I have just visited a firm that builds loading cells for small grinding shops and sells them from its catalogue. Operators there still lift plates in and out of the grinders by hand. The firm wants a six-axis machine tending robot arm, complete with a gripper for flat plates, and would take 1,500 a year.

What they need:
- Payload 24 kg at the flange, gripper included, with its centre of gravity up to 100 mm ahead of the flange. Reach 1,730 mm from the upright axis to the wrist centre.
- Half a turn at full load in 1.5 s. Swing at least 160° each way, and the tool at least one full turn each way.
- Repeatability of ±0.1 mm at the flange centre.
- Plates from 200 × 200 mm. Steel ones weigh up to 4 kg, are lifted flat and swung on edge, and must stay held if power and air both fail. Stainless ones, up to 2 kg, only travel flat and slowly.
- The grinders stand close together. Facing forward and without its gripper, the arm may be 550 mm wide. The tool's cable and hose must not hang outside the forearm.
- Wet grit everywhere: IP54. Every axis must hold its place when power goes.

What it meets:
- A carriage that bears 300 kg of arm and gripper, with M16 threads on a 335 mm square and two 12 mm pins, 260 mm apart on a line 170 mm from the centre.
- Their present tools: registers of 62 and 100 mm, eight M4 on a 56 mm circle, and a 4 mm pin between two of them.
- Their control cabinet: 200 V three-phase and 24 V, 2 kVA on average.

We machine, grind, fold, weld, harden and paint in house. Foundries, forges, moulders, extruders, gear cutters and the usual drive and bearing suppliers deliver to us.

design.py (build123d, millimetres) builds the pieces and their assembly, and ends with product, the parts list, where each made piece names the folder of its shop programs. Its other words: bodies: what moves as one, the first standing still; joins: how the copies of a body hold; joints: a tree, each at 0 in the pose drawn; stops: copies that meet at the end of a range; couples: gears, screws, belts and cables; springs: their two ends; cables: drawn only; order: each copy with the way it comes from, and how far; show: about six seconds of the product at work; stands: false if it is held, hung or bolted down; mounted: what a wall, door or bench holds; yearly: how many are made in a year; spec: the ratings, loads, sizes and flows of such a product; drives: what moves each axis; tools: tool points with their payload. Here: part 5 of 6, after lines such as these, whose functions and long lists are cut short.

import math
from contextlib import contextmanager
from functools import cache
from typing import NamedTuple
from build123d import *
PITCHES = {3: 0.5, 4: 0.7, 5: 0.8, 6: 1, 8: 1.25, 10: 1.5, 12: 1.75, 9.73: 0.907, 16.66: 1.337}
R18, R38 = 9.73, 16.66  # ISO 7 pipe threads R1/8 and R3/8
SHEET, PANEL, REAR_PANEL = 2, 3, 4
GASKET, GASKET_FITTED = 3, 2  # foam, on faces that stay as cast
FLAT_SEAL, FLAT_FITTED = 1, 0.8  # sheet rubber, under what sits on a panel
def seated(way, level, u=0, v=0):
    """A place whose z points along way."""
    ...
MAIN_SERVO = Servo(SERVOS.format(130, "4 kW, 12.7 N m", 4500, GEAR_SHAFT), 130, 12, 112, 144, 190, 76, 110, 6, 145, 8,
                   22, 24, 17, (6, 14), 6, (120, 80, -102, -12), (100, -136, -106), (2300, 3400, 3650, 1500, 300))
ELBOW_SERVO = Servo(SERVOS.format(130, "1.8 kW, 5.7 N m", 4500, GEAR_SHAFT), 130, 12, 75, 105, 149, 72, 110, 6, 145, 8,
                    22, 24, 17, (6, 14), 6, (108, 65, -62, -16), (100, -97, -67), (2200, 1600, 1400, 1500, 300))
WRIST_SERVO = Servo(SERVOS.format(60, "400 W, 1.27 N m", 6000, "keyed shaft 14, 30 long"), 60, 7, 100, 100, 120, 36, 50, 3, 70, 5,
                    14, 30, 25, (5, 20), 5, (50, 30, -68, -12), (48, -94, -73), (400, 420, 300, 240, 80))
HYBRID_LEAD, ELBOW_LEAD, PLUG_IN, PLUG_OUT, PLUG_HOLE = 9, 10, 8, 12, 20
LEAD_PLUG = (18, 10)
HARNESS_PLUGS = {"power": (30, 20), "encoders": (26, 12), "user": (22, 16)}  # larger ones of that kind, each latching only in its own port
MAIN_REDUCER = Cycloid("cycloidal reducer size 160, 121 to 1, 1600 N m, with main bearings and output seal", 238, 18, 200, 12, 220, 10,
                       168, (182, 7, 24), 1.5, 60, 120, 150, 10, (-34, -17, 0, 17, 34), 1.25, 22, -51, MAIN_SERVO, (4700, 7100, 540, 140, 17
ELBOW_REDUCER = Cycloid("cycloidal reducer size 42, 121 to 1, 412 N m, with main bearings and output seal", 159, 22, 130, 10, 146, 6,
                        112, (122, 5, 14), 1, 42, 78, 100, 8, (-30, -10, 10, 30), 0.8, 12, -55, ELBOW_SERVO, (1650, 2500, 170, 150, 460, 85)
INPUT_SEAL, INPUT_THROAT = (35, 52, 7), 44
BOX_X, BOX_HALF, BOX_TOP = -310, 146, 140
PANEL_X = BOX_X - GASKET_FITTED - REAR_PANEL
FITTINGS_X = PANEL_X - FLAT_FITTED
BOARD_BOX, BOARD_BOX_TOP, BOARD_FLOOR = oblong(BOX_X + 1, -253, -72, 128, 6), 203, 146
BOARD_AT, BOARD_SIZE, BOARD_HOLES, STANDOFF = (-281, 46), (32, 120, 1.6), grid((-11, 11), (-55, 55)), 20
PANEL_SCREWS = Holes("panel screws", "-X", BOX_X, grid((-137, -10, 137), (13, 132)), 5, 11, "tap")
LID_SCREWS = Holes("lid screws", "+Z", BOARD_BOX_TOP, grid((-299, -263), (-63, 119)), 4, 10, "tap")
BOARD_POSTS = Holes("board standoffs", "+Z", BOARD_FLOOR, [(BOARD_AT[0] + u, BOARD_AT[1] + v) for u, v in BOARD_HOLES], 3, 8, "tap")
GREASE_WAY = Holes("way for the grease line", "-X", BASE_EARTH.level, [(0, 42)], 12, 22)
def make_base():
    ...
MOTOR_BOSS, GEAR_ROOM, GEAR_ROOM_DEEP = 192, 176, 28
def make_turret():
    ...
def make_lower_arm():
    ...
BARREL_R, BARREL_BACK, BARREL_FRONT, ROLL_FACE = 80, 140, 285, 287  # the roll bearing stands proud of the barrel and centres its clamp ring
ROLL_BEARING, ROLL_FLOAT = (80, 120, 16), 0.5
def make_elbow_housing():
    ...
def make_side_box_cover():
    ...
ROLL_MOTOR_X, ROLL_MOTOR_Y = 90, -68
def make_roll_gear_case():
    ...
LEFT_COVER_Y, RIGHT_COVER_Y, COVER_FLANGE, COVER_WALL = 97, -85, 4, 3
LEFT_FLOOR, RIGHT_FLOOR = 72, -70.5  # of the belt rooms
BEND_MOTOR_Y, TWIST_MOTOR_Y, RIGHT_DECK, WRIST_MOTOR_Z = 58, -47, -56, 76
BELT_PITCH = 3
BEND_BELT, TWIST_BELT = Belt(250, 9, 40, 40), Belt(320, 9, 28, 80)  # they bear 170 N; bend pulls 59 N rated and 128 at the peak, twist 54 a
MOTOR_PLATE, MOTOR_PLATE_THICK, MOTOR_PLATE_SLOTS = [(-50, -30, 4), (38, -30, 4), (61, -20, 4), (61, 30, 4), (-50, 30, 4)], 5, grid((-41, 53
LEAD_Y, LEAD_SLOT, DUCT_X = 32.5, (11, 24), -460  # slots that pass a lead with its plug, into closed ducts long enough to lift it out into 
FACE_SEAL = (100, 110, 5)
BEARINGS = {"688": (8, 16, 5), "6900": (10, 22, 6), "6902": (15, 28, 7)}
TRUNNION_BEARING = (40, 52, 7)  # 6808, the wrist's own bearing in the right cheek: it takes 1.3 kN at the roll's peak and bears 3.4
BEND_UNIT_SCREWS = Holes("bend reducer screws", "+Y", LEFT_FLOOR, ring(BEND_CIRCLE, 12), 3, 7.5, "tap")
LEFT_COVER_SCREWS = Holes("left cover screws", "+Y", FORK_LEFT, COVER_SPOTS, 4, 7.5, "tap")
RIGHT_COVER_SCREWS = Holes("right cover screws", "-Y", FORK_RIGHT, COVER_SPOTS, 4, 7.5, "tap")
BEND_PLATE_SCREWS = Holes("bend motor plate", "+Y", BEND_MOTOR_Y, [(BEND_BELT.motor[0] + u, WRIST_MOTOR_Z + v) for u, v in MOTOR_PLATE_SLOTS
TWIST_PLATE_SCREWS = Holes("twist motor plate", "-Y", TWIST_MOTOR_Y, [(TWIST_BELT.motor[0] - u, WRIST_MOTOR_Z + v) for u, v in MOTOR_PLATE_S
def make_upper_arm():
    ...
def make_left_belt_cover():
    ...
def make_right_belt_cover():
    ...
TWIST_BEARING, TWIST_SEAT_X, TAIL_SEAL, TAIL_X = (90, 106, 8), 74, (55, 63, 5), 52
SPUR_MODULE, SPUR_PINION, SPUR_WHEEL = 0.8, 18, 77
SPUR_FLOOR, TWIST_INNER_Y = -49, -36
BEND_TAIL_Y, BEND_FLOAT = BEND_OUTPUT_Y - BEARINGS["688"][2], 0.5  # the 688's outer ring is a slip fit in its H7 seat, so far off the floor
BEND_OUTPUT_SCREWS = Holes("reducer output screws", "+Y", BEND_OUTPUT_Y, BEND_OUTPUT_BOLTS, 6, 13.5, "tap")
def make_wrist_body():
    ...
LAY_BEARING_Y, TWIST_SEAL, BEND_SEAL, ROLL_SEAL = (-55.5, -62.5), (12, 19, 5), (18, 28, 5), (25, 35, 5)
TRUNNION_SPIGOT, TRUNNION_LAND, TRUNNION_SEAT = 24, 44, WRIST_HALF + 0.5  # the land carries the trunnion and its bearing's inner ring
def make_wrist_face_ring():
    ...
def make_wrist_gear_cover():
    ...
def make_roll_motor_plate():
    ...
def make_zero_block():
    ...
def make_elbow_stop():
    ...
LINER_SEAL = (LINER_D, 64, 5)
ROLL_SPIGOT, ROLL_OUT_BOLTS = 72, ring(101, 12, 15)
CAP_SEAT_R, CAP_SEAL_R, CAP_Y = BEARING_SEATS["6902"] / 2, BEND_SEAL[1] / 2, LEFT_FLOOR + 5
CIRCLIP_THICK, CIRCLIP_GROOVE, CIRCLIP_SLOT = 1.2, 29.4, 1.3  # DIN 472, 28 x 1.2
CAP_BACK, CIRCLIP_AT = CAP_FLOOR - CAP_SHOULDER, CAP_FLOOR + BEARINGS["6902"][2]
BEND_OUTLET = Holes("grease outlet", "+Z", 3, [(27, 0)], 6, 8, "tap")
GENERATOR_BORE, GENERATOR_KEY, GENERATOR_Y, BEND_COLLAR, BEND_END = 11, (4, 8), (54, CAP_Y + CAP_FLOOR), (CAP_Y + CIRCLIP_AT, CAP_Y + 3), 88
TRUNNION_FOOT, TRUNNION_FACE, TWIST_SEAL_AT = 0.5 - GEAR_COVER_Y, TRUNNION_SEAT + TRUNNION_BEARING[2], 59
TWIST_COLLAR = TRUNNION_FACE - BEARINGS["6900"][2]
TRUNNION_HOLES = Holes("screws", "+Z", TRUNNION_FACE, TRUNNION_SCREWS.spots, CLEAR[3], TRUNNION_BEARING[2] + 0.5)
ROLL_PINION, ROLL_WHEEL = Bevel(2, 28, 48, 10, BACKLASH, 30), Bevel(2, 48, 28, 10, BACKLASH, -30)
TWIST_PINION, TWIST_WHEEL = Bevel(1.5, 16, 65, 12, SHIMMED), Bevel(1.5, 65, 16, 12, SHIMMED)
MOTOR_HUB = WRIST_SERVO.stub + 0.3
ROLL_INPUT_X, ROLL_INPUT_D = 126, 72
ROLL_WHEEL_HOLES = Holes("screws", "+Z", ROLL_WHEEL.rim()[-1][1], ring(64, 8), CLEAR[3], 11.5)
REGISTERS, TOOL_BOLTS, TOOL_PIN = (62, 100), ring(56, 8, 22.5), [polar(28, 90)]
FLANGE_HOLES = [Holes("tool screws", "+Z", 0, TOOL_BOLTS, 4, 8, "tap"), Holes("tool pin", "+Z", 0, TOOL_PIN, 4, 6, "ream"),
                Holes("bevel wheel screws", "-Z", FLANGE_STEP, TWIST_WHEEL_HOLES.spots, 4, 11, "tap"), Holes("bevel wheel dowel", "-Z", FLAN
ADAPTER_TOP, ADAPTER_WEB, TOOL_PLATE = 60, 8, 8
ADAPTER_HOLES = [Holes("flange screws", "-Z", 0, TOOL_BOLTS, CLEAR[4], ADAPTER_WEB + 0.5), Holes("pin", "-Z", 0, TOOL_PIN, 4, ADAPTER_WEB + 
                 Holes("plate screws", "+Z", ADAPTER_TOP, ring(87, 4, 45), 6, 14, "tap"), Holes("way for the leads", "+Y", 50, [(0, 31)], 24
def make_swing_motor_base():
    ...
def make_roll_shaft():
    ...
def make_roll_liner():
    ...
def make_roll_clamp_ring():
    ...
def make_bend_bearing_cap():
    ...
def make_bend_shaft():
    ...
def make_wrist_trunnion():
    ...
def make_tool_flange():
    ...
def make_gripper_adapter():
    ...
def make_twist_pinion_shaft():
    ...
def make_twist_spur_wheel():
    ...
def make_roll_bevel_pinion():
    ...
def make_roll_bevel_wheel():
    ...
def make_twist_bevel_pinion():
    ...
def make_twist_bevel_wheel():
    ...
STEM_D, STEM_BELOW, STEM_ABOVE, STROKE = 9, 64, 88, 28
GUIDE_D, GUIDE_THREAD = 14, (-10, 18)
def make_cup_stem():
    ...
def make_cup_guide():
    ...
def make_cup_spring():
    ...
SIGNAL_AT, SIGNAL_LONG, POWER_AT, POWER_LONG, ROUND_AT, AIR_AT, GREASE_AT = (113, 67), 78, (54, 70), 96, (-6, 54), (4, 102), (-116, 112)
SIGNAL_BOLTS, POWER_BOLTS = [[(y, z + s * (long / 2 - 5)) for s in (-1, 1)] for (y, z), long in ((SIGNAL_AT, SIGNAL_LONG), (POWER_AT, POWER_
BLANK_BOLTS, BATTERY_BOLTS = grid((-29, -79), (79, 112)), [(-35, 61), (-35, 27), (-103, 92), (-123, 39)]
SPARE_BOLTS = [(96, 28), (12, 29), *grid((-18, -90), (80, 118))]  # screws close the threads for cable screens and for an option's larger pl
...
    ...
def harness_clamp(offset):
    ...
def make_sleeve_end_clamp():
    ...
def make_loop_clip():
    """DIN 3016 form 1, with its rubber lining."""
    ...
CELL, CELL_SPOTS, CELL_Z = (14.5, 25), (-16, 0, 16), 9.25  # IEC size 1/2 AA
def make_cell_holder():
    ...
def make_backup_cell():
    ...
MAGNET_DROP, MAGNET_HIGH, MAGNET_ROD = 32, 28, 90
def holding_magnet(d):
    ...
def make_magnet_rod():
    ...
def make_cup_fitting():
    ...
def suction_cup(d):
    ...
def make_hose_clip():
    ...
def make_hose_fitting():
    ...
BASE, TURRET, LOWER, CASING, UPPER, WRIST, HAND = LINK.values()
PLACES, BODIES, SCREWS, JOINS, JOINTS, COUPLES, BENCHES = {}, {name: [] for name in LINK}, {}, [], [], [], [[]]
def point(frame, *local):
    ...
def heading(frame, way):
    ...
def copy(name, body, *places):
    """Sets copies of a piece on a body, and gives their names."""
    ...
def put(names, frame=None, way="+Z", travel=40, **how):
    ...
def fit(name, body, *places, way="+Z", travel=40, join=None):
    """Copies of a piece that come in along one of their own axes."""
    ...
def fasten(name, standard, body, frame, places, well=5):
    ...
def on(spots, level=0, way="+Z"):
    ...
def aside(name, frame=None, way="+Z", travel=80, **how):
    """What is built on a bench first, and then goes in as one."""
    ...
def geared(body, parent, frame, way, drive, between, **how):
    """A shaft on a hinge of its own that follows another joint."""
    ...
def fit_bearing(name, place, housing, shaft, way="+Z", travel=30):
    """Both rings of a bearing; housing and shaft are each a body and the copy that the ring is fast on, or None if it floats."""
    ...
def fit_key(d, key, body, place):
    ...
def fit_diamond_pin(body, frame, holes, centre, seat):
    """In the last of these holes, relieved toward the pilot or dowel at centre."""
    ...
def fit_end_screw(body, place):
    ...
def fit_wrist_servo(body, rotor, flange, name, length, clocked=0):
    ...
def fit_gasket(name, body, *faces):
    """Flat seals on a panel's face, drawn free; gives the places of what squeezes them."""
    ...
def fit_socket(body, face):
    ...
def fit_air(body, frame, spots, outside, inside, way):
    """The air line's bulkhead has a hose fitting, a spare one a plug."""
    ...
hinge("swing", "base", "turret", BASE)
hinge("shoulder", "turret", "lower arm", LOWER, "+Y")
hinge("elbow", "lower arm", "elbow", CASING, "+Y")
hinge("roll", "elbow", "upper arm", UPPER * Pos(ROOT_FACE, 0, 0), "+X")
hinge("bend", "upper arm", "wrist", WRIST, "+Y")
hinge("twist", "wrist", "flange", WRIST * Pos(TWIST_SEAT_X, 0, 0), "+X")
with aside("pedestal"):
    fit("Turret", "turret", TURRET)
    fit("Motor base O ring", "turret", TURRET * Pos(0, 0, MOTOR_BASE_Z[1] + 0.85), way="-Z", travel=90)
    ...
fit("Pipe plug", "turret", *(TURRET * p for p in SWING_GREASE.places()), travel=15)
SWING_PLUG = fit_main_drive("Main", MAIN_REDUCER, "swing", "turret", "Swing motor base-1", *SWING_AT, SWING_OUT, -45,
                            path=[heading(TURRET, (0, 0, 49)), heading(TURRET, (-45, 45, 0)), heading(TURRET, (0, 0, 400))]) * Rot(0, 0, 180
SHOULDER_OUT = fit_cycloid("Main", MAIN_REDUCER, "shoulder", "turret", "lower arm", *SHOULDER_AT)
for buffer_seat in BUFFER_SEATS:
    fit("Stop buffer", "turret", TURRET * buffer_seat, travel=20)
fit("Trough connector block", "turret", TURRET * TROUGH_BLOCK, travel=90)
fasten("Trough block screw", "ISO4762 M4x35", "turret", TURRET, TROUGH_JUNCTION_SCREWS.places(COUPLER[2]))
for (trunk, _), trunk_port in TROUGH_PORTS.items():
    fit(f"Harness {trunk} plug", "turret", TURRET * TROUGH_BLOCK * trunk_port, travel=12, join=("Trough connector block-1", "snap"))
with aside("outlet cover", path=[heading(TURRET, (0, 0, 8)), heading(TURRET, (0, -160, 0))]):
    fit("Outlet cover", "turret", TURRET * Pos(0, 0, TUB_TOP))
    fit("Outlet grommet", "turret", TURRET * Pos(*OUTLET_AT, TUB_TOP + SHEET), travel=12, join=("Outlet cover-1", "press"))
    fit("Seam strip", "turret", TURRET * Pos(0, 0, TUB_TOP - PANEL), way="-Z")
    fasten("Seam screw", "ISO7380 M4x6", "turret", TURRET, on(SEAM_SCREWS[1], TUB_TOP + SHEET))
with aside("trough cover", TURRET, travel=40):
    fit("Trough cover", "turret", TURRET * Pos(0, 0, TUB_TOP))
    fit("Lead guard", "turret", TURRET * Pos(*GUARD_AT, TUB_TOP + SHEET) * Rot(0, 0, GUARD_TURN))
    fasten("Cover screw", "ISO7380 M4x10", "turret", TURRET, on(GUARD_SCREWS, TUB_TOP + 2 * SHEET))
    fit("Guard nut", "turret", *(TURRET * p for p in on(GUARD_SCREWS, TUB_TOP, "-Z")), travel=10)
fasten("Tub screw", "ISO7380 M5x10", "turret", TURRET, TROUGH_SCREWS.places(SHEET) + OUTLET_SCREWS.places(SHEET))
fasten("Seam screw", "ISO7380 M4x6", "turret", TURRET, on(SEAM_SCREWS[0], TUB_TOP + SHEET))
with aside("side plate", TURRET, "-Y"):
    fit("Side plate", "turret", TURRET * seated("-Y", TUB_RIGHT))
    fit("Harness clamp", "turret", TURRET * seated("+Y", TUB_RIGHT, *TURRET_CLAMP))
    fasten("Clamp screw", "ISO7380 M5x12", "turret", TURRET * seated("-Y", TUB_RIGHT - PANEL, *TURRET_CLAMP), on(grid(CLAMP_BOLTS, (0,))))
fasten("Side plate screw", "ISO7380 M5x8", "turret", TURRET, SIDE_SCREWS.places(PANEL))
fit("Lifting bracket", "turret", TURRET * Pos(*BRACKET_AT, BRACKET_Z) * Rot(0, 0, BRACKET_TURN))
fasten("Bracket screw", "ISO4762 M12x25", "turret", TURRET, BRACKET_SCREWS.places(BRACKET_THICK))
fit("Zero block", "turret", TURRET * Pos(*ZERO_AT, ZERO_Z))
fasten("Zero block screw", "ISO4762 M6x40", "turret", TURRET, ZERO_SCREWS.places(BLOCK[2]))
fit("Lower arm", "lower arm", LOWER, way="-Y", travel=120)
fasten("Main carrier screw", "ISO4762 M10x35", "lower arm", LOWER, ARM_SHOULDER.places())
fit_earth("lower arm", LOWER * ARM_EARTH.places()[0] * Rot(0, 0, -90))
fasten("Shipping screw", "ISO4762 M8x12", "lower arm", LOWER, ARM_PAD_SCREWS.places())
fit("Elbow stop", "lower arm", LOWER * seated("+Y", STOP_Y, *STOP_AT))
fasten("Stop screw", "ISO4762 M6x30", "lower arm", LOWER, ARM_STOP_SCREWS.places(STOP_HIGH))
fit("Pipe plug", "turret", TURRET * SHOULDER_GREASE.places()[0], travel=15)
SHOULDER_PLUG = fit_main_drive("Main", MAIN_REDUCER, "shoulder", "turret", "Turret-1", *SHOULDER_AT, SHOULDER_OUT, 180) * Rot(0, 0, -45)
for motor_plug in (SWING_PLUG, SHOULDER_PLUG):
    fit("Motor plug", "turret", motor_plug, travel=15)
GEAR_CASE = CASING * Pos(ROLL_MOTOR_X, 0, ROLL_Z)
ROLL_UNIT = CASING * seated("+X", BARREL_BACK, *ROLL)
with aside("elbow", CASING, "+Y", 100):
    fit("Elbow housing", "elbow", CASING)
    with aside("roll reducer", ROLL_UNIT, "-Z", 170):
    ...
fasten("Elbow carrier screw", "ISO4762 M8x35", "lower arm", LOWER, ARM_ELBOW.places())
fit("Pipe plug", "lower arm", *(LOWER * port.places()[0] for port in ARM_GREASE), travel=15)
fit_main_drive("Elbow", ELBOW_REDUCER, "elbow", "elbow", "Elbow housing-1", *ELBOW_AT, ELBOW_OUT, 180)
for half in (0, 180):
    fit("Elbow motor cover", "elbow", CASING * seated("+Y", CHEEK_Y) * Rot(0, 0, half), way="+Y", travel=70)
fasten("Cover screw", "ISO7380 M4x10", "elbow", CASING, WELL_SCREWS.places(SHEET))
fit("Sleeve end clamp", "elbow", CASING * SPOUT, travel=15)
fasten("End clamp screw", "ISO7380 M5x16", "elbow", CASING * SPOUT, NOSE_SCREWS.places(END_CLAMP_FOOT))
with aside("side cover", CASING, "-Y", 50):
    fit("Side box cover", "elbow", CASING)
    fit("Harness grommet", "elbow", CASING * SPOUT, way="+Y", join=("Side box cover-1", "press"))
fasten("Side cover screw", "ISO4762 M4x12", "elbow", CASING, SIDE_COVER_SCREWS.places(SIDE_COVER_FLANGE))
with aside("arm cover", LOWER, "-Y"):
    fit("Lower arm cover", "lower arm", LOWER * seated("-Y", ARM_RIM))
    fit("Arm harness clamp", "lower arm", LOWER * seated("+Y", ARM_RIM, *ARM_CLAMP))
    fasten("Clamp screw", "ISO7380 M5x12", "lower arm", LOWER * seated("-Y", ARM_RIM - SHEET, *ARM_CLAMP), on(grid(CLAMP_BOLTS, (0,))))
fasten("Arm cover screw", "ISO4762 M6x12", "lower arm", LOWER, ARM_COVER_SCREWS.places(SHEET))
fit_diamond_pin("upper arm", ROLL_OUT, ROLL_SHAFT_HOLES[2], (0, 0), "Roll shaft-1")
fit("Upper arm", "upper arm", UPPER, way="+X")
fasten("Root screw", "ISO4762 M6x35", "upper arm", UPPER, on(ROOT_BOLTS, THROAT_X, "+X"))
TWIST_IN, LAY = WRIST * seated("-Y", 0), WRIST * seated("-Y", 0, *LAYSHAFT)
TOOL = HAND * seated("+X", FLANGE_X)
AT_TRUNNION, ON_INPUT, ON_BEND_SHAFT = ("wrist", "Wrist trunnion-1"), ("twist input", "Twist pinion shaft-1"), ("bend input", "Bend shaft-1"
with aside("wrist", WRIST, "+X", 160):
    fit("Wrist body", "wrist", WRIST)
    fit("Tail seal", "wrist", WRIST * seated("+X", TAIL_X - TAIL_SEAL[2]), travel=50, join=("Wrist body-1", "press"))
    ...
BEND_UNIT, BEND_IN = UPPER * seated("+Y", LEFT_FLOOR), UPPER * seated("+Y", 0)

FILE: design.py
put(copy("Bend reducer housing", "upper arm", BEND_UNIT) + copy("Bend flexspline", "wrist", WRIST * seated("+Y", LEFT_FLOOR)), BEND_UNIT, travel=70)
fasten("Flexspline screw", "ISO4762 M6x16", "wrist", WRIST, BEND_OUTPUT_SCREWS.places(6))
BEND_CAP = BEND_IN * Pos(0, 0, CAP_Y)
with aside("bend input", BEND_UNIT, travel=60):
    fit("Bend bearing cap", "upper arm", BEND_CAP)
    fit_bearing("Bearing 6902", BEND_IN * Pos(0, 0, GENERATOR_Y[1]), ("upper arm", "Bend bearing cap-1"), ON_BEND_SHAFT)
    fit("Bend circlip", "upper arm", BEND_CAP * Pos(0, 0, CIRCLIP_AT), travel=20, join=("Bend bearing cap-1", "snap"))  # before the shaft, whose collar leaves no room to close it
    fit("Bend shaft", "bend input", BEND_IN, travel=60)
    fit_key(GENERATOR_BORE, GENERATOR_KEY, "bend input", BEND_IN * Pos(0, 0, sum(GENERATOR_Y) / 2))
    fit("Bend wave generator", "bend input", BEND_IN, way="-Z", join=("Bend shaft-1", "press"))
    fit_bearing("Bearing 688", WRIST * seated("+Y", BEND_TAIL_Y), ("wrist", None), ON_BEND_SHAFT, "-Z")
    fit("Bend input seal", "upper arm", BEND_CAP * seated("-Z", BEND_SEAL[2] / 2), way="-Z", join=("Bend bearing cap-1", "press"))
    fit("Grease plug", "upper arm", BEND_CAP * BEND_OUTLET.places()[0], travel=12)
fasten("Bend reducer screw", "ISO4762 M3x14", "upper arm", UPPER, BEND_UNIT_SCREWS.places(8))

with aside("trunnion", TWIST_IN, travel=60):
    fit("Wrist trunnion", "wrist", TWIST_IN)
    fit("Twist input seal", "wrist", TWIST_IN * seated("-Z", TWIST_SEAL_AT + TWIST_SEAL[2]), way="-Z", join=("Wrist trunnion-1", "press"))
    fit_bearing("Bearing 6900", TWIST_IN * Pos(0, 0, TWIST_COLLAR), AT_TRUNNION, ON_INPUT)
    fit("Twist pinion shaft", "twist input", TWIST_IN, way="-Z")
fit_bearing("Trunnion bearing", TWIST_IN * Pos(0, 0, TRUNNION_SEAT), ("upper arm", "Upper arm-1"), AT_TRUNNION)
fit("Bearing keeper", "wrist", TWIST_IN * Pos(0, 0, TRUNNION_FACE))
fasten("Trunnion screw", "ISO7380 M3x14", "wrist", TWIST_IN, TRUNNION_HOLES.places(KEEPER.thickness))
fit("Twist pulley", "twist input", TWIST_IN * Pos(0, 0, TRUNNION_FACE))
fit_end_screw("twist input", TWIST_IN * Pos(0, 0, TRUNNION_FACE + TWIST_HUB))

for axis_name, belt, mount, screws in (("Bend", BEND_BELT, seated("+Y", BEND_MOTOR_Y, *BEND_BELT.motor), BEND_PLATE_SCREWS),
                                       ("Twist", TWIST_BELT, seated("-Y", TWIST_MOTOR_Y, *TWIST_BELT.motor) * Rot(0, 0, 180), TWIST_PLATE_SCREWS)):
    rotor_name, hub_seat = f"{axis_name.lower()} rotor", UPPER * mount * Pos(0, 0, WRIST_SERVO.tip - WRIST_SERVO.stub)
    with aside(f"{axis_name.lower()} motor", UPPER * mount, travel=160):
        fit_wrist_servo("upper arm", rotor_name, UPPER * mount, "Wrist", 12)
        fit(f"{axis_name} motor pulley", rotor_name, hub_seat)
        fit_end_screw(rotor_name, hub_seat * Pos(0, 0, MOTOR_HUB))
    if belt is BEND_BELT:  # both its pulleys have flanges, so the second slides on with the belt already round it
        fit("Bend pulley", "bend input", BEND_IN * Pos(0, 0, BEND_COLLAR[1]))
        fit_end_screw("bend input", BEND_IN * Pos(0, 0, BEND_COLLAR[1] + BEND_HUB))
    put(copy(f"{axis_name} belt", "upper arm", UPPER * seated("-Y", (mount * Pos(0, 0, BELT_LINE)).position.Y)), in_place="wound")  # laid on slack, then tensioned in the slots
    fasten("Motor plate screw", "ISO4762 M4x12", "upper arm", UPPER, screws.places(MOTOR_PLATE_THICK))
fit("Left belt cover", "upper arm", UPPER, way="+Y")
fasten("Cover screw", "ISO7380 M4x10", "upper arm", UPPER, LEFT_COVER_SCREWS.places(COVER_FLANGE))
fit("Right belt cover", "upper arm", UPPER, way="-Y")
fasten("Cover screw", "ISO7380 M4x10", "upper arm", UPPER, RIGHT_COVER_SCREWS.places(COVER_FLANGE))

# ---------------------------------------------------------------- board, cells and panel
BOARD_Z = BOARD_FLOOR + STANDOFF
fit("Board standoff", "base", *(BASE * p for p in BOARD_POSTS.places()), travel=70)
fit("Encoder supply board", "base", BASE * Pos(*BOARD_AT, BOARD_Z), travel=60)
fasten("Socket screw", "ISO7380 M3x6", "base", BASE, BOARD_POSTS.places(STANDOFF + BOARD_SIZE[2]), 40)
GASKET_SUNK = (GASKET - GASKET_FITTED) / 2  # gaskets are drawn free, so far into each face
fit("Lid gasket", "base", BASE * Pos(0, 0, BOARD_BOX_TOP - GASKET_SUNK), travel=20)
fit("Board lid", "base", BASE * Pos(0, 0, BOARD_BOX_TOP + GASKET_FITTED), travel=20)
fasten("Cover screw", "ISO7380 M4x10", "base", BASE, LID_SCREWS.places(GASKET_FITTED + SHEET))
fit("Panel gasket", "base", BASE * seated("+X", BOX_X - GASKET_FITTED - GASKET_SUNK), way="-Z")
with aside("panel", BASE, "-X", 50):
    fit("Connector panel", "base", BASE * seated("+X", PANEL_X))
    for use, centre in (("Encoder", SIGNAL_AT), ("Power", POWER_AT)):
        fit(f"{use} connector", "base", *fit_gasket(f"{use} connector gasket", "base", BASE * seated("-X", PANEL_X, *centre)))
    fasten("Connector screw", "ISO4762 M4x10", "base", BASE, on(SIGNAL_BOLTS + POWER_BOLTS, FITTINGS_X - 4, "-X"))
    fit("Socket cap", "base", fit_socket("base", BASE * seated("-X", PANEL_X, *ROUND_AT)))
    fit_air("base", BASE, [AIR_AT], PANEL_X, PANEL_X + REAR_PANEL, "-X")
    (GREASE_PORT,) = fit_gasket("Sealing washer", "base", BASE * seated("-X", PANEL_X, *GREASE_AT) * Rot(0, 0, 30))
    fit("Grease bulkhead", "base", GREASE_PORT)
    fit("Grease lock nut", "base", BASE * seated("+X", PANEL_X + REAR_PANEL, *GREASE_AT))
    fit("Grease union nut", "base", GREASE_PORT, way="-Z")
    fit("Grease nipple", "base", GREASE_PORT * Pos(0, 0, GREASE_HEAD), travel=15)
    fasten("Blanking screw", "ISO7380 M4x6", "base", BASE, on(SPARE_BOLTS, PANEL_X, "-X"))
    for gasket in ("Blank gasket", "Battery gasket"):
        fit(gasket, "base", BASE * seated("+X", FITTINGS_X - (FLAT_SEAL - FLAT_FITTED) / 2), way="-Z")
    fit("Option blank", "base", BASE * seated("+X", FITTINGS_X - SHEET), way="-Z")
fasten("Panel screw", "ISO4762 M5x14", "base", BASE, PANEL_SCREWS.places(BOX_X - PANEL_X))
CELLS = BASE * seated("+X", FITTINGS_X, *CELLS_AT)
with aside("battery", BASE, "-X", 50):
    fit("Battery cover", "base", BASE * seated("+X", FITTINGS_X - PANEL))
    fit("Cell holder", "base", CELLS)
    fasten("Socket screw", "ISO7380 M3x6", "base", BASE, on(HOLDER_BOLTS, FITTINGS_X + 3, "+X"))
    fit("Backup cell", "base", *(CELLS * seated("-Y", 0, u, CELL_Z) for u in CELL_SPOTS), way="+Y", join=("Cell holder-1", "snap"))
fasten("Plate screw", "ISO7380 M4x8", "base", BASE, on(BLANK_BOLTS, FITTINGS_X - SHEET, "-X") + on(BATTERY_BOLTS, FITTINGS_X - PANEL, "-X"))

# ---------------------------------------------------------------- gripper
STOPS, SPRINGS, FLOWS = [], [], []
GRIPPER, GRIPPER_UNDER = TOOL * Pos(0, 0, ADAPTER_TOP), TOOL * Pos(0, 0, ADAPTER_TOP + TOOL_PLATE)
# The gripper is rated for 4 kg of flat steel. On edge and at full swing speed that pulls 77 N, and the magnets alone hold 160 N
# (800 N x 0.2), with power and vacuum lost. It lies 160 off the axis, and asks 9 N m of the twist's 32.
GRIPPER_RATING = {"on": "Gripper plate-1", "newtons": 77, "way": heading(GRIPPER_UNDER, "+X"),
                  "at": point(GRIPPER_UNDER, 0, (NEAR_MAGNETS[0][1] + FAR_MAGNETS[0][1]) / 2, 0)}
fit_diamond_pin("flange", TOOL, FLANGE_HOLES[1], (0, 0), "Tool flange-1")
fit("Gripper adapter", "flange", TOOL)
fasten("Tool screw", "ISO4762 M4x14", "flange", TOOL, on(TOOL_BOLTS, ADAPTER_WEB), ADAPTER_TOP)

with aside("gripper", TOOL, travel=120):
    fit("Gripper plate", "flange", GRIPPER)
    fit("Magnet terminal block", "flange", GRIPPER * seated("-Z", 0, 0, TERMINALS_Y))
    fit("Vacuum manifold", "flange", GRIPPER * seated("-Z", 0, 0, MANIFOLD_Y))
    fasten("Distributor screw", "ISO4762 M3x10", "flange", GRIPPER, on(GRIPPER_PLATE.threads[0][0], -4, "-Z"), DISTRIBUTOR_HIGH)
    fit("Hose clip", "flange", GRIPPER * seated("-Z", 0, 0, HOSE_CLIP_Y))
    fasten("Hose clip screw", "ISO4762 M3x14", "flange", GRIPPER, on([(0, HOSE_CLIP_Y)], -HOSE_CLIP_HIGH, "-Z"))
    fit("Magnet rod", "flange", *(GRIPPER_UNDER * p for p in on(NEAR_MAGNETS + FAR_MAGNETS, MAGNET_DROP + 10)), travel=70)
    for plate_face, level, side in ((GRIPPER, 0, "-Z"), (GRIPPER_UNDER, 0, "+Z"), (GRIPPER_UNDER, MAGNET_DROP - 6.8, "+Z")):
        fit("Rod nut", "flange", *(plate_face * p for p in on(NEAR_MAGNETS + FAR_MAGNETS, level, side)), travel=50)
    fit("Large magnet", "flange", *(GRIPPER_UNDER * p for p in on(NEAR_MAGNETS, MAGNET_DROP)))
    fit("Small magnet", "flange", *(GRIPPER_UNDER * p for p in on(FAR_MAGNETS, MAGNET_DROP)))
    for cup, centre in (("Large", LARGE_CUP_AT), ("Small", SMALL_CUP_AT)):
        plunger, stem_at, cup_at = f"{cup.lower()} cup", GRIPPER_UNDER * seated("-Z", 0, *centre), GRIPPER_UNDER * Pos(*centre, STEM_BELOW)
        with aside(f"{plunger} guide", stem_at, "-Z", 100):
            guide = fit("Cup guide", "flange", stem_at)
            fit("Guide nut", "flange", GRIPPER_UNDER * Pos(*centre))
        fit("Guide nut", "flange", stem_at * Pos(0, 0, TOOL_PLATE), travel=100)
        with aside(f"{plunger} stem", stem_at, "-Z", 130):
            fit("Cup stem", plunger, stem_at)
            foot = put(copy(f"{cup} cup fitting", plunger, cup_at) + copy(f"{cup} suction cup", plunger, cup_at), cup_at)[0]
            spring = fit("Cup spring", "flange", stem_at * Pos(0, 0, -STEM_BELOW), travel=160)
        top = fit("Hose fitting", plunger, stem_at * Pos(0, 0, STEM_ABOVE))
        JOINTS.append({"name": plunger, "type": "slide", "on": "flange", "moves": plunger, "at": point(stem_at, 0, 0, 0), "axis": heading(stem_at, "+Z"), "range": [0, STROKE]})
        STOPS += [{"joint": plunger, "at": at, "between": [end, guide]} for at, end in ((0, top), (STROKE, foot))]
        SPRINGS.append({"copy": spring, "from": [plunger, point(stem_at, 0, 0, -STEM_BELOW)], "to": ["flange", point(stem_at, 0, 0, GUIDE_THREAD[0])]})
        FLOWS.append({"of": "air", "bar": 0.8, "in": point(stem_at, 0, 0, STEM_ABOVE + 14), "out": point(cup_at, 0, 0, 11), "bore": 3})  # vacuum, from hose to cup
fasten("Gripper screw", "ISO4762 M6x20", "flange", GRIPPER_UNDER, on(ADAPTER_HOLES[2].spots))
fit("Tool plug", "elbow", USER_SOCKET * Rot(0, 0, -125))

# ---------------------------------------------------------------- the wrist's gear trains, from each axis back to its motor
geared("roll input", "elbow", ROLL_UNIT, "+Z", "roll", ["Roll wave generator-1", "Roll reducer output-1"], ratio=-50, unit=True)
geared("roll rotor", "elbow", GEAR_CASE * Pos(0, ROLL_MOTOR_Y, 0), "+Y", "roll input", ["Roll bevel pinion-1", "Roll bevel wheel-1"], ratio=ROLL_WHEEL.teeth / ROLL_PINION.teeth)
geared("bend input", "upper arm", BEND_UNIT, "+Z", "bend", ["Bend wave generator-1", "Bend flexspline-1"], ratio=-80, unit=True)
geared("bend rotor", "upper arm", UPPER * seated("+Y", BEND_MOTOR_Y, *BEND_BELT.motor), "+Z", "bend input", ["Bend motor pulley-1", "Bend pulley-1"], belt="Bend belt-1")
geared("twist layshaft", "wrist", LAY * Pos(0, 0, -SPUR_FLOOR), "-Z", "twist", ["Twist bevel pinion-1", "Twist bevel wheel-1"], ratio=TWIST_WHEEL.teeth / TWIST_PINION.teeth)
geared("twist input", "wrist", TWIST_IN * Pos(0, 0, -SPUR_FLOOR), "-Z", "twist layshaft", ["Twist pinion shaft-1", "Twist spur wheel-1"], ratio=-SPUR_WHEEL / SPUR_PINION)
geared("twist rotor", "upper arm", UPPER * seated("+Y", TWIST_MOTOR_Y, *TWIST_BELT.motor), "+Z", "twist input", ["Twist motor pulley-1", "Twist pulley-1"],
       belt="Twist belt-1")


def copies(name, piece=None):
    """A piece at each of its places; a screw is known by its name."""
    shape = screw(SCREWS[name]) if piece is None else piece
    return [place * shape for place in PLACES[name]]


if __name__ == "__main__":
    assembly = Compound(children=[
        *copies("Turret", make_turret()),  # Turret
        *copies("Motor base O ring", o_ring(GEAR_ROOM - 0.3)),  # Motor base O ring
        *copies("Swing motor base", make_swing_motor_base()),  # Swing motor base
        *copies("Motor base screw"),  # Motor base screw
        *copies("Main reducer case", cycloid_case(MAIN_REDUCER)),  # Main reducer case
        *copies("Main reducer carrier", cycloid_carrier(MAIN_REDUCER)),  # Main reducer carrier
        *copies("Main reducer seal", output_seal(MAIN_REDUCER)),  # Main reducer seal
        *copies("Main reducer outer race", bearing_ring(main_bearing(MAIN_REDUCER), True, 0.5)),  # Main reducer outer race
        *copies("Main reducer inner race", bearing_ring(main_bearing(MAIN_REDUCER), False, 0.5)),  # Main reducer inner race
        *copies("Main reducer crank", cycloid_crank(MAIN_REDUCER)),  # Main reducer crank
        *copies("Main reducer disc", cycloid_disc(MAIN_REDUCER)),  # Main reducer disc
        *copies("Main case O ring", o_ring(MAIN_REDUCER.pilot - 0.3)),  # Main case O ring
        *copies("Main carrier O ring", o_ring(MAIN_REDUCER.recess + 5)),  # Main carrier O ring
        *copies("Main case screw"),  # Main case screw
        *copies("Cable bung", make_cable_bung()),  # Cable bung
        *copies("Loop clip", make_loop_clip()),  # Loop clip
        *copies("Loop clip screw"),  # Loop clip screw
        *copies("Base", make_base()),  # Base
        *copies("Skirt seal", make_skirt_seal()),  # Skirt seal
        *copies("Earth lug", make_earth_lug()),  # Earth lug
        *copies("Earth screw"),  # Earth screw
        *copies("Grease fitting", stud_fitting()),  # Grease fitting
        *copies("Grease line grommet", grommet(GREASE_WAY.d, 6, 8)),  # Grease line grommet
        *copies("Main carrier screw"),  # Main carrier screw
        *copies("Pipe plug", taper_plug(R38, 10, 8)),  # Pipe plug
        *copies("Input seal", lip_seal(INPUT_SEAL)),  # Input seal
        *copies("Main motor frame", servo_frame(MAIN_SERVO)),  # Main motor frame
        *copies("Main motor stator", servo_stator(MAIN_SERVO)),  # Main motor stator
        *copies("Main motor brake", servo_brake(MAIN_SERVO)),  # Main motor brake
        *copies("Main motor encoder", servo_encoder(MAIN_SERVO)),  # Main motor encoder
        *copies("Main motor bearing", servo_bearing(MAIN_SERVO)),  # Main motor bearing
        *copies("Main motor rotor", servo_rotor(MAIN_SERVO)),  # Main motor rotor
        *copies("Key 6 mm", parallel_key(MAIN_SERVO.key)),  # Key 6 mm
        *copies("Main input gear", cycloid_input(MAIN_REDUCER)),  # Main input gear
        *copies("Main input screw"),  # Main input screw
        *copies("Main motor screw"),  # Main motor screw
        *copies("Stop buffer", make_stop_buffer()),  # Stop buffer
        *copies("Trough connector block", make_trough_connector_block()),  # Trough connector block
        *copies("Trough block screw"),  # Trough block screw
        *copies("Harness power plug", flat_plug(HARNESS_PLUGS["power"])),  # Harness power plug
        *copies("Harness encoders plug", flat_plug(HARNESS_PLUGS["encoders"])),  # Harness encoders plug
        *copies("Harness user plug", flat_plug(HARNESS_PLUGS["user"])),  # Harness user plug
        *copies("Outlet grommet", grommet(OUTLET_HOLE, SLEEVE_D, 5)),  # Outlet grommet
        *copies("Seam strip", make_seam_strip()),  # Seam strip
        *copies("Seam screw"),  # Seam screw
        *copies("Outlet cover", make_outlet_cover()),  # Outlet cover
        *copies("Trough cover", make_trough_cover()),  # Trough cover
        *copies("Lead guard", make_lead_guard()),  # Lead guard
        *copies("Cover screw"),  # Cover screw
        *copies("Guard nut", nut(4, 7, 3.2)),  # Guard nut
        *copies("Tub screw"),  # Tub screw
        *copies("Side plate", make_side_plate()),  # Side plate
        *copies("Harness clamp", harness_clamp(CLAMP_OFFSET)),  # Harness clamp
        *copies("Clamp screw"),  # Clamp screw
        *copies("Side plate screw"),  # Side plate screw
        *copies("Lifting bracket", make_lifting_bracket()),  # Lifting bracket
        *copies("Bracket screw"),  # Bracket screw
        *copies("Zero block", make_zero_block()),  # Zero block
        *copies("Zero block screw"),  # Zero block screw
        *copies("Lower arm", make_lower_arm()),  # Lower arm
        *copies("Shipping screw"),  # Shipping screw
        *copies("Elbow stop", make_elbow_stop()),  # Elbow stop
        *copies("Stop screw"),  # Stop screw
        *copies("Motor plug", angle_plug()),  # Motor plug
        *copies("Elbow housing", make_elbow_housing()),  # Elbow housing
        *copies("Roll reducer housing", make_roll_reducer_housing()),  # Roll reducer housing
        *copies("Roll reducer output", make_roll_reducer_output()),  # Roll reducer output
        *copies("Roll wave generator", make_roll_wave_generator()),  # Roll wave generator
        *copies("Roll shaft", make_roll_shaft()),  # Roll shaft
        *copies("Liner seal", lip_seal(LINER_SEAL)),  # Liner seal
        *copies("Lead bush", make_lead_bush()),  # Lead bush
        *copies("Roll shaft screw"),  # Roll shaft screw
        *copies("Roll bevel wheel", make_roll_bevel_wheel()),  # Roll bevel wheel
        *copies("Roll wheel screw"),  # Roll wheel screw
        *copies("Roll reducer screw"),  # Roll reducer screw
        *copies("Roll bearing outer ring", roller_ring(ROLL_BEARING, True)),  # Roll bearing outer ring
        *copies("Roll bearing inner ring", roller_ring(ROLL_BEARING, False)),  # Roll bearing inner ring
        *copies("Roll clamp ring", make_roll_clamp_ring()),  # Roll clamp ring
        *copies("Clamp ring screw"),  # Clamp ring screw
        *copies("Face seal", lip_seal(FACE_SEAL)),  # Face seal
        *copies("Roll gear case", make_roll_gear_case()),  # Roll gear case
        *copies("Roll liner", make_roll_liner()),  # Roll liner
        *copies("Small pipe plug", taper_plug(R18, 8, 5)),  # Small pipe plug
        *copies("Gear case screw"),  # Gear case screw
        *copies("Wrist motor frame", servo_frame(WRIST_SERVO)),  # Wrist motor frame
        *copies("Wrist motor stator", servo_stator(WRIST_SERVO)),  # Wrist motor stator
        *copies("Wrist motor brake", servo_brake(WRIST_SERVO)),  # Wrist motor brake
        *copies("Wrist motor encoder", servo_encoder(WRIST_SERVO)),  # Wrist motor encoder
        *copies("Wrist motor bearing", servo_bearing(WRIST_SERVO)),  # Wrist motor bearing
        *copies("Wrist motor rotor", servo_rotor(WRIST_SERVO)),  # Wrist motor rotor
        *copies("Key 5 mm", parallel_key(WRIST_SERVO.key)),  # Key 5 mm
        *copies("Roll shim", make_roll_shim()),  # Roll shim
        *copies("Roll motor plate", make_roll_motor_plate()),  # Roll motor plate
        *copies("Roll motor screw"),  # Roll motor screw
        *copies("Wrist motor screw"),  # Wrist motor screw
        *copies("Lead plug", flat_plug(LEAD_PLUG)),  # Lead plug
        *copies("Roll input seal", lip_seal(ROLL_SEAL)),  # Roll input seal
        *copies("Roll bevel pinion", make_roll_bevel_pinion()),  # Roll bevel pinion
        *copies("Hub washer", make_hub_washer()),  # Hub washer
        *copies("Hub screw"),  # Hub screw
        *copies("Roll plate screw"),  # Roll plate screw
        *copies("Elbow connector block", make_elbow_connector_block()),  # Elbow connector block
        *copies("Elbow block screw"),  # Elbow block screw
        *copies("User outlet plate", make_user_outlet_plate()),  # User outlet plate
        *copies("Socket gasket", make_socket_gasket()),  # Socket gasket
        *copies("Round socket", make_round_socket()),  # Round socket
        *copies("Round socket screw"),  # Round socket screw
        *copies("Elbow lead grommet", grommet(PLUG_HOLE, ELBOW_LEAD, PANEL)),  # Elbow lead grommet
        *copies("Sealing washer", make_sealing_washer()),  # Sealing washer
        *copies("Air bulkhead", make_air_bulkhead()),  # Air bulkhead
        *copies("Bulkhead nut", nut(12, 18, 6)),  # Bulkhead nut
        *copies("Air fitting", stud_fitting()),  # Air fitting
        *copies("Side box cover", make_side_box_cover()),  # Side box cover
        *copies("Side cover screw"),  # Side cover screw
        *copies("Harness grommet", make_harness_grommet()),  # Harness grommet
        *copies("Roll lead grommet", grommet(PLUG_HOLE, HYBRID_LEAD, 10)),  # Roll lead grommet
        *copies("Elbow post", standoff(6, 10, 30, 10)),  # Elbow post
        *copies("Elbow reducer case", cycloid_case(ELBOW_REDUCER)),  # Elbow reducer case
        *copies("Elbow reducer carrier", cycloid_carrier(ELBOW_REDUCER)),  # Elbow reducer carrier
        *copies("Elbow reducer seal", output_seal(ELBOW_REDUCER)),  # Elbow reducer seal
        *copies("Elbow reducer outer race", bearing_ring(main_bearing(ELBOW_REDUCER), True, 0.5)),  # Elbow reducer outer race
        *copies("Elbow reducer inner race", bearing_ring(main_bearing(ELBOW_REDUCER), False, 0.5)),  # Elbow reducer inner race
        *copies("Elbow reducer crank", cycloid_crank(ELBOW_REDUCER)),  # Elbow reducer crank
        *copies("Elbow reducer disc", cycloid_disc(ELBOW_REDUCER)),  # Elbow reducer disc
        *copies("Elbow case O ring", o_ring(ELBOW_REDUCER.pilot - 0.3)),  # Elbow case O ring
        *copies("Elbow carrier O ring", o_ring(ELBOW_REDUCER.recess + 5)),  # Elbow carrier O ring
        *copies("Elbow case screw"),  # Elbow case screw
        *copies("Elbow carrier screw"),  # Elbow carrier screw
        *copies("Elbow motor frame", servo_frame(ELBOW_SERVO)),  # Elbow motor frame
        *copies("Elbow motor stator", servo_stator(ELBOW_SERVO)),  # Elbow motor stator
        *copies("Elbow motor brake", servo_brake(ELBOW_SERVO)),  # Elbow motor brake
        *copies("Elbow motor encoder", servo_encoder(ELBOW_SERVO)),  # Elbow motor encoder
        *copies("Elbow motor bearing", servo_bearing(ELBOW_SERVO)),  # Elbow motor bearing
        *copies("Elbow motor rotor", servo_rotor(ELBOW_SERVO)),  # Elbow motor rotor
        *copies("Elbow input gear", cycloid_input(ELBOW_REDUCER)),  # Elbow input gear
        *copies("Elbow input screw"),  # Elbow input screw
        *copies("Elbow motor screw"),  # Elbow motor screw
        *copies("Elbow motor cover", make_elbow_motor_cover()),  # Elbow motor cover
        *copies("Sleeve end clamp", make_sleeve_end_clamp()),  # Sleeve end clamp
        *copies("End clamp screw"),  # End clamp screw
        *copies("Arm harness clamp", harness_clamp(ARM_CLAMP_OFFSET)),  # Arm harness clamp
        *copies("Lower arm cover", make_lower_arm_cover()),  # Lower arm cover
        *copies("Arm cover screw"),  # Arm cover screw
        *copies("Dowel", make_dowel()),  # Dowel
        *copies("Diamond pin", make_diamond_pin()),  # Diamond pin
        *copies("Upper arm", make_upper_arm()),  # Upper arm
        *copies("Root screw"),  # Root screw
        *copies("Wrist body", make_wrist_body()),  # Wrist body
        *copies("Tail seal", lip_seal(TAIL_SEAL)),  # Tail seal
        *copies("Wrist face ring", make_wrist_face_ring()),  # Wrist face ring
        *copies("Tool flange", make_tool_flange()),  # Tool flange
        *copies("Twist bearing outer ring", roller_ring(TWIST_BEARING, True)),  # Twist bearing outer ring
        *copies("Twist bearing inner ring", roller_ring(TWIST_BEARING, False)),  # Twist bearing inner ring
        *copies("Twist bevel wheel", make_twist_bevel_wheel()),  # Twist bevel wheel
        *copies("Twist shim", make_twist_shim()),  # Twist shim
        *copies("Twist wheel screw"),  # Twist wheel screw
        *copies("Face ring screw"),  # Face ring screw
        *copies("Bearing 688 outer ring", bearing_ring(BEARINGS["688"], True)),  # Bearing 688 outer ring
        *copies("Bearing 688 inner ring", bearing_ring(BEARINGS["688"], False)),  # Bearing 688 inner ring
        *copies("Needle bearing", make_needle_bearing()),  # Needle bearing
        *copies("Twist bevel pinion", make_twist_bevel_pinion()),  # Twist bevel pinion
        *copies("Twist spur wheel", make_twist_spur_wheel()),  # Twist spur wheel
        *copies("Wrist gear cover", make_wrist_gear_cover()),  # Wrist gear cover
        *copies("Gear cover screw"),  # Gear cover screw
        *copies("Twist input seal", lip_seal(TWIST_SEAL)),  # Twist input seal
        *copies("Grease plug", taper_plug(6, 5.5, 3)),  # Grease plug
        *copies("Bend reducer housing", make_bend_reducer_housing()),  # Bend reducer housing
        *copies("Bend flexspline", make_bend_flexspline()),  # Bend flexspline
        *copies("Flexspline screw"),  # Flexspline screw
        *copies("Bend bearing cap", make_bend_bearing_cap()),  # Bend bearing cap
        *copies("Bearing 6902 outer ring", bearing_ring(BEARINGS["6902"], True)),  # Bearing 6902 outer ring
        *copies("Bearing 6902 inner ring", bearing_ring(BEARINGS["6902"], False)),  # Bearing 6902 inner ring
        *copies("Bend circlip", make_bend_circlip()),  # Bend circlip
        *copies("Bend shaft", make_bend_shaft()),  # Bend shaft
        *copies("Bend wave generator", make_bend_wave_generator()),  # Bend wave generator
        *copies("Key 4 mm", parallel_key(GENERATOR_KEY)),  # Key 4 mm
        *copies("Bend input seal", lip_seal(BEND_SEAL)),  # Bend input seal
        *copies("Bend pulley", pulley(BEND_BELT.driven, BEND_BELT.width, BEND_MOTOR_Y + BELT_LINE - BEND_COLLAR[1], BEND_HUB, keyed=False)),  # Bend pulley
        *copies("Bend reducer screw"),  # Bend reducer screw
        *copies("Twist pinion shaft", make_twist_pinion_shaft()),  # Twist pinion shaft
        *copies("Wrist trunnion", make_wrist_trunnion()),  # Wrist trunnion
        *copies("Bearing 6900 outer ring", bearing_ring(BEARINGS["6900"], True)),  # Bearing 6900 outer ring
        *copies("Bearing 6900 inner ring", bearing_ring(BEARINGS["6900"], False)),  # Bearing 6900 inner ring
        *copies("Trunnion bearing outer ring", bearing_ring(TRUNNION_BEARING, True, 0.45)),  # Trunnion bearing outer ring
        *copies("Trunnion bearing inner ring", bearing_ring(TRUNNION_BEARING, False, 0.45)),  # Trunnion bearing inner ring
        *copies("Trunnion screw"),  # Trunnion screw
        *copies("Bearing keeper", make_bearing_keeper()),  # Bearing keeper
        *copies("Socket screw"),  # Socket screw
        *copies("Twist pulley", pulley(TWIST_BELT.driven, TWIST_BELT.width, BELT_LINE - TWIST_MOTOR_Y - TRUNNION_FACE, TWIST_HUB, keyed=False, flanged=False)),  # Twist pulley
        *copies("Wrist motor plate", make_wrist_motor_plate()),  # Wrist motor plate
        *copies("Bend motor pulley", pulley(BEND_BELT.driver, BEND_BELT.width, MOTOR_BELT, MOTOR_HUB)),  # Bend motor pulley
        *copies("Bend belt", toothed_belt(BEND_BELT)),  # Bend belt
        *copies("Motor plate screw"),  # Motor plate screw
        *copies("Twist motor pulley", pulley(TWIST_BELT.driver, TWIST_BELT.width, MOTOR_BELT, MOTOR_HUB)),  # Twist motor pulley

        *copies("Twist belt", toothed_belt(TWIST_BELT)),  # Twist belt
        *copies("Left belt cover", make_left_belt_cover()),  # Left belt cover
        *copies("Right belt cover", make_right_belt_cover()),  # Right belt cover
        *copies("Board standoff", standoff(3, 5.5, STANDOFF, 6)),  # Board standoff
        *copies("Encoder supply board", make_encoder_supply_board()),  # Encoder supply board
        *copies("Lid gasket", make_lid_gasket()),  # Lid gasket
        *copies("Board lid", make_board_lid()),  # Board lid
        *copies("Panel gasket", make_panel_gasket()),  # Panel gasket
        *copies("Connector panel", make_connector_panel()),  # Connector panel
        *copies("Encoder connector gasket", connector_gasket(SIGNAL_LONG)),  # Encoder connector gasket
        *copies("Encoder connector", bulkhead_connector(SIGNAL_LONG, 24)),  # Encoder connector
        *copies("Power connector gasket", connector_gasket(POWER_LONG)),  # Power connector gasket
        *copies("Power connector", bulkhead_connector(POWER_LONG, 36)),  # Power connector
        *copies("Connector screw"),  # Connector screw
        *copies("Socket cap", make_socket_cap()),  # Socket cap
        *copies("Grease bulkhead", make_grease_bulkhead()),  # Grease bulkhead
        *copies("Grease lock nut", nut(12, 18, 6)),  # Grease lock nut
        *copies("Grease union nut", make_grease_union_nut()),  # Grease union nut
        *copies("Grease nipple", make_grease_nipple()),  # Grease nipple
        *copies("Blanking screw"),  # Blanking screw
        *copies("Blank gasket", make_blank_gasket()),  # Blank gasket
        *copies("Battery gasket", make_battery_gasket()),  # Battery gasket
        *copies("Option blank", make_option_blank()),  # Option blank
        *copies("Panel screw"),  # Panel screw
        *copies("Battery cover", make_battery_cover()),  # Battery cover
        *copies("Cell holder", make_cell_holder()),  # Cell holder
        *copies("Backup cell", make_backup_cell()),  # Backup cell
        *copies("Plate screw"),  # Plate screw
        *copies("Gripper adapter", make_gripper_adapter()),  # Gripper adapter
        *copies("Tool screw"),  # Tool screw
        *copies("Gripper plate", make_gripper_plate()),  # Gripper plate
        *copies("Magnet terminal block", distributor(3, (-12, -6, 0, 6, 12))),  # Magnet terminal block
        *copies("Vacuum manifold", distributor(6, (-10, 0, 10))),  # Vacuum manifold
        *copies("Distributor screw"),  # Distributor screw
        *copies("Hose clip", make_hose_clip()),  # Hose clip
        *copies("Hose clip screw"),  # Hose clip screw
        *copies("Magnet rod", make_magnet_rod()),  # Magnet rod
        *copies("Rod nut", nut(8, 13, 6.8)),  # Rod nut
        *copies("Large magnet", holding_magnet(40)),  # Large magnet
        *copies("Small magnet", holding_magnet(32)),  # Small magnet
        *copies("Cup guide", make_cup_guide()),  # Cup guide
        *copies("Guide nut", nut(14, 21, 7)),  # Guide nut
        *copies("Cup stem", make_cup_stem()),  # Cup stem
        *copies("Large cup fitting", make_cup_fitting()),  # Large cup fitting
        *copies("Large suction cup", suction_cup(50)),  # Large suction cup
        *copies("Cup spring", make_cup_spring()),  # Cup spring
        *copies("Hose fitting", make_hose_fitting()),  # Hose fitting
        *copies("Small cup fitting", make_cup_fitting()),  # Small cup fitting
        *copies("Small suction cup", suction_cup(30)),  # Small suction cup
        *copies("Gripper screw"),  # Gripper screw
        *copies("Tool plug", angle_plug()),  # Tool plug
    ])

# ================================================================ product
BLUE, YELLOW, BLACK = "#1f56a8 paint", "#f0c020 paint", "black paint"
IRON, DUCTILE, CAST_ALLOY, ALLOY = "cast iron", "ductile iron", "aluminium A356", "aluminium 6061-T6"
DC01, S235, C45, GEAR_STEEL, STAINLESS = "steel DC01", "mild steel S235", "steel C45", "case-hardening steel 16MnCr5", "stainless steel 303"
BRASS = "brass C360"
MADE = {
    (IRON, BLUE): ["Base"],
    (DUCTILE, BLUE): ["Turret", "Lower arm"],
    (CAST_ALLOY, BLUE): ["Elbow housing", "Side box cover", "Roll gear case", "Upper arm", "Left belt cover", "Right belt cover", "Wrist body"],
    (ALLOY, BLUE): ["Swing motor base", "Wrist face ring", "Wrist gear cover", "Roll clamp ring", "Roll motor plate"],
    (ALLOY, "black anodised aluminium"): ["Roll liner"],
    (ALLOY, "aluminium"): ["Bend bearing cap", "Gripper adapter", "Gripper plate"],
    (DC01, BLUE): ["Connector panel", "Option blank", "Battery cover", "Board lid", "Side plate", "User outlet plate", "Lead guard", "Lower arm cover", "Elbow motor cover"],
    (DC01, "#4a505c paint"): ["Trough cover", "Outlet cover"],
    (DC01, "zinc steel"): ["Bearing keeper", "Seam strip"],
    (DC01, "steel"): ["Roll shim", "Twist shim"],
    (S235, BLUE): ["Zero block", "Elbow stop"],
    (S235, "zinc steel"): ["Wrist motor plate"],
    (S235, YELLOW): ["Lifting bracket"],
    (C45, "steel"): ["Roll shaft", "Bend shaft", "Wrist trunnion", "Tool flange"],
    (GEAR_STEEL, "steel"): ["Roll bevel pinion", "Roll bevel wheel", "Twist bevel pinion", "Twist bevel wheel", "Twist pinion shaft", "Twist spur wheel"],
    (STAINLESS, "stainless steel"): ["Cup stem"],
    ("stainless steel 304", "stainless steel"): ["Cup spring"],
    (BRASS, "nickel"): ["Cup guide"],
    ("foam", "black rubber"): ["Panel gasket", "Lid gasket"],
    ("rubber NBR", "black rubber"): ["Cable bung", "Blank gasket", "Battery gasket"],
    ("FR4", "green plastic"): ["Encoder supply board"],
}


def threads(d, spots, start, end, male=False, pitch=None):
    return [{"male": male, "d": d, "pitch": pitch or PITCHES.get(d, 1.5), "from": [*s, start], "to": [*s, end]} for s in spots]


def bought(name, material, finish, grams, *tapped, **more):
    return {"bought": name, "material": material, "finish": finish, "grams": grams, **({"threads": sum(tapped, [])} if tapped else {}), **more}


def rubber(name, grams):
    return bought(name, "rubber NBR", "black rubber", grams)


AXIS = [(0, 0)]
PIECES = {name: {"folder": name.lower().replace(" ", "_"), "material": material, "finish": finish} for (material, finish), names in MADE.items() for name in names}
PIECES["Cup guide"]["threads"] = [{"male": True, "d": GUIDE_D, "pitch": 1, "from": [0, 0, GUIDE_THREAD[0]], "to": [0, 0, GUIDE_THREAD[1]]}]
# Every screw but the earth screws is set in locking and sealing compound, and machined joint faces and sheet covers
# without a gasket are bedded in liquid gasket; neither film is drawn
PIECES |= {name: {"bought": standard} for name, standard in SCREWS.items()}
for painted in ("Cover screw", "Side cover screw", "Gear case screw", "Elbow case screw", "Roll plate screw", "Face ring screw", "Zero block screw", "End clamp screw"):
    PIECES[painted]["finish"] = BLUE
for plated in ("Stop screw", "Shipping screw", "Gripper screw", "Tub screw", "Side plate screw", "Bracket screw", "Arm cover screw", "Seam screw"):
    PIECES[plated]["finish"] = "zinc steel"
for size, m in (("Main", MAIN_SERVO), ("Elbow", ELBOW_SERVO), ("Wrist", WRIST_SERVO)):
    PIECES |= {f"{size} motor frame": bought(m.name, "aluminium", BLACK, m.grams[0]),
               f"{size} motor stator": bought(m.name, "electrical steel", "copper", m.grams[1]),
               f"{size} motor rotor": bought(m.name, "steel", "steel", m.grams[2], threads(m.end_screw, AXIS, m.tip, m.tip - 3 * m.end_screw)),
               f"{size} motor brake": bought(m.name, "steel", "zinc steel", m.grams[3]),
               f"{size} motor bearing": bought(m.name, "bearing steel", "ground steel", 22 if m.frame > 100 else 7),
               f"{size} motor encoder": bought(m.name, "PBT", "black plastic", m.grams[4])}
PIECES["Main motor frame"]["threads"] = [{"male": True, "d": 30, "pitch": 1.5, "from": [MAIN_SERVO.frame / 2 + 15, 0, -MAIN_SERVO.socket], "to": [MAIN_SERVO.frame / 2 + 3, 0, -MAIN_SERVO.socket]}]
for size, c in (("Main", MAIN_REDUCER), ("Elbow", ELBOW_REDUCER)):
    PIECES |= {f"{size} reducer case": bought(c.name, "alloy steel", BLUE, c.grams[0]),
               f"{size} reducer carrier": bought(c.name, "alloy steel", "steel", c.grams[1], threads(c.out_screw, c.out_bolts(), c.output, c.output - 2 * c.out_screw - 2)),
               f"{size} reducer crank": bought(c.name, "bearing steel", "blackened steel", c.grams[2]),
               f"{size} input gear": bought(c.name, "alloy steel", "steel", c.grams[3]),
               f"{size} reducer disc": bought(c.name, "bearing steel", "ground steel", c.grams[4]),
               f"{size} reducer outer race": bought(c.name, "bearing steel", "ground steel", c.grams[5]),
               f"{size} reducer inner race": bought(c.name, "bearing steel", "ground steel", c.grams[5]),
               f"{size} reducer seal": rubber(c.name, 15),
               f"{size} case O ring": rubber(f"O-ring NBR {c.pilot} x 2", 2),
               f"{size} carrier O ring": rubber(f"O-ring NBR {c.recess + 5} x 2", 1)}
for size in BEARINGS:
    PIECES |= {f"Bearing {size} {side} ring": {"bought": f"BEARING {size}"} for side in ("outer", "inner")}
for use, kind, size, grams in (("Roll", "crossed roller bearing {} x {} x {}, split inner ring", ROLL_BEARING, (400, 300)),
                               ("Twist", "crossed roller bearing {} x {} x {}, split outer ring", TWIST_BEARING, (60, 60)),
                               ("Trunnion", "thin section bearing {} x {} x {}, radial, 3.4 kN, sealed both sides", TRUNNION_BEARING, (19, 14))):
    PIECES |= {f"{use} bearing {side} ring": bought(kind.format(*size), "bearing steel", "ground steel", g) for side, g in zip(("outer", "inner"), grams)}
for size, (d, od, wide) in (("Liner", LINER_SEAL), ("Face", FACE_SEAL), ("Tail", TAIL_SEAL), ("Twist input", TWIST_SEAL)):
    PIECES[f"{size} seal"] = rubber(f"rotary shaft seal {d} x {od} x {wide}, type A, nbr", round(od / 6))  # drawn as fitted, like the grommets
for size, (d, od, wide) in (("Input", INPUT_SEAL), ("Roll input", ROLL_SEAL)):  # these run at motor speed
    PIECES[f"{size} seal"] = bought(f"rotary shaft seal {d} x {od} x {wide}, type A, fkm", "rubber FKM", "black rubber", round(od / 6))
PIECES["Bend input seal"] = bought("rotary shaft seal {} x {} x {}, type A, fkm".format(*BEND_SEAL), "rubber FKM", "black rubber", 6)  # its lip runs at 5.2 m/s
ROLL_REDUCER = "strain wave reducer, flat hollow unit 32 with wide bore 56, 50 to 1, 76 N m"
BEND_REDUCER = "strain wave reducer, compact cup unit 25 with crossed roller bearing and output seal, 80 to 1, 63 N m"
CUPS = "vacuum suction cup {} mm, flat, nitrile, M6 male"
PULLEYS = "timing pulley GT3, 3 mm pitch, {} teeth, {} mm belt, {}"
BELTS = "timing belt round-tooth 3 mm, {0.width} wide, endless, {1} long, {0.teeth} teeth, high-torque GT3"
PIECES |= {
    "Roll reducer housing": bought(ROLL_REDUCER, "alloy steel", "grey steel", 1600),
    "Roll reducer output": bought(ROLL_REDUCER, "alloy steel", "bright steel", 750, threads(4, ROLL_OUT_BOLTS, ROLL_UNIT_OUT, ROLL_UNIT_OUT - 8)),
    "Roll wave generator": bought(ROLL_REDUCER, "alloy steel", "bright steel", 650,
                                  threads(3, ROLL_WHEEL_HOLES.spots, ROLL_INPUT_X - BARREL_BACK, ROLL_INPUT_X - BARREL_BACK + 7)),
    "Bend reducer housing": bought(BEND_REDUCER, "alloy steel", "grey steel", 460),
    "Bend flexspline": bought(BEND_REDUCER, "alloy steel", "bright steel", 230),
    "Bend wave generator": bought(BEND_REDUCER, "alloy steel", "bright steel", 190),
    "Bend circlip": bought(f"bore circlip DIN 472 {BEARINGS['6902'][1]} x {CIRCLIP_THICK}, groove {CIRCLIP_GROOVE} x {CIRCLIP_SLOT}", "spring steel", "blackened spring steel", 1.8),
    "Bend motor pulley": bought(PULLEYS.format(BEND_BELT.driver, BEND_BELT.width, "bore 14, keyway, long hub"), "aluminium 6061", "aluminium", 39),
    "Bend pulley": bought(PULLEYS.format(BEND_BELT.driven, BEND_BELT.width, "bore 10 with flat"), "aluminium 6061", "aluminium", 28),
    "Twist motor pulley": bought(PULLEYS.format(TWIST_BELT.driver, TWIST_BELT.width, "bore 14, keyway, long hub"), "aluminium 6061", "aluminium", 21),
    "Twist pulley": bought(PULLEYS.format(TWIST_BELT.driven, TWIST_BELT.width, "bore 10 with flat"), "aluminium 6061", "aluminium", 96),
    "Bend belt": bought(BELTS.format(BEND_BELT, BEND_BELT.teeth * BELT_PITCH), "rubber", "black rubber", 15, flexible=True),
    "Twist belt": bought(BELTS.format(TWIST_BELT, TWIST_BELT.teeth * BELT_PITCH), "rubber", "black rubber", 19, flexible=True),
    "Key 6 mm": bought("parallel key DIN6885 A 6 x 6 x 14, steel C45", C45, "steel", 3.6),
    "Key 5 mm": bought("parallel key DIN6885 A 5 x 5 x 20, steel C45", C45, "steel", 3.7),
    "Key 4 mm": bought("parallel key DIN6885 A 4 x 4 x 8, steel C45", C45, "steel", 0.9),
    "Motor base O ring": rubber("O-ring NBR 175 x 2", 2),
    "Needle bearing": bought("drawn cup needle roller bearing HK0908, 9 x 13 x 8", "bearing steel", "ground steel", 3),
    "Harness grommet": rubber("slit cable entry grommet 30 x 36 for four lines, NBR", 9),
    "Outlet grommet": rubber("slit push-in grommet for a 42 mm hole and 36 mm conduit", 3.5),
    "Roll lead grommet": rubber("slit push-in grommet for a 20 mm hole and 9 mm cable", 4),
    "Elbow lead grommet": rubber("slit push-in grommet for a 20 mm hole and 10 mm cable", 1.7),
    "Grease line grommet": rubber("push-in grommet for a 12 mm hole and 6 mm tube", 1.2),
    "Lead bush": rubber(f"slit oval cable bush {LEAD_SLOT[0]} x {LEAD_SLOT[1]} for 9 mm cable, NBR", 7),
    "Lead plug": bought("keyed latching hybrid plug, 4 power and 8 signal contacts, 250 V 20 A, IP67", "PA6", "black plastic", 5),
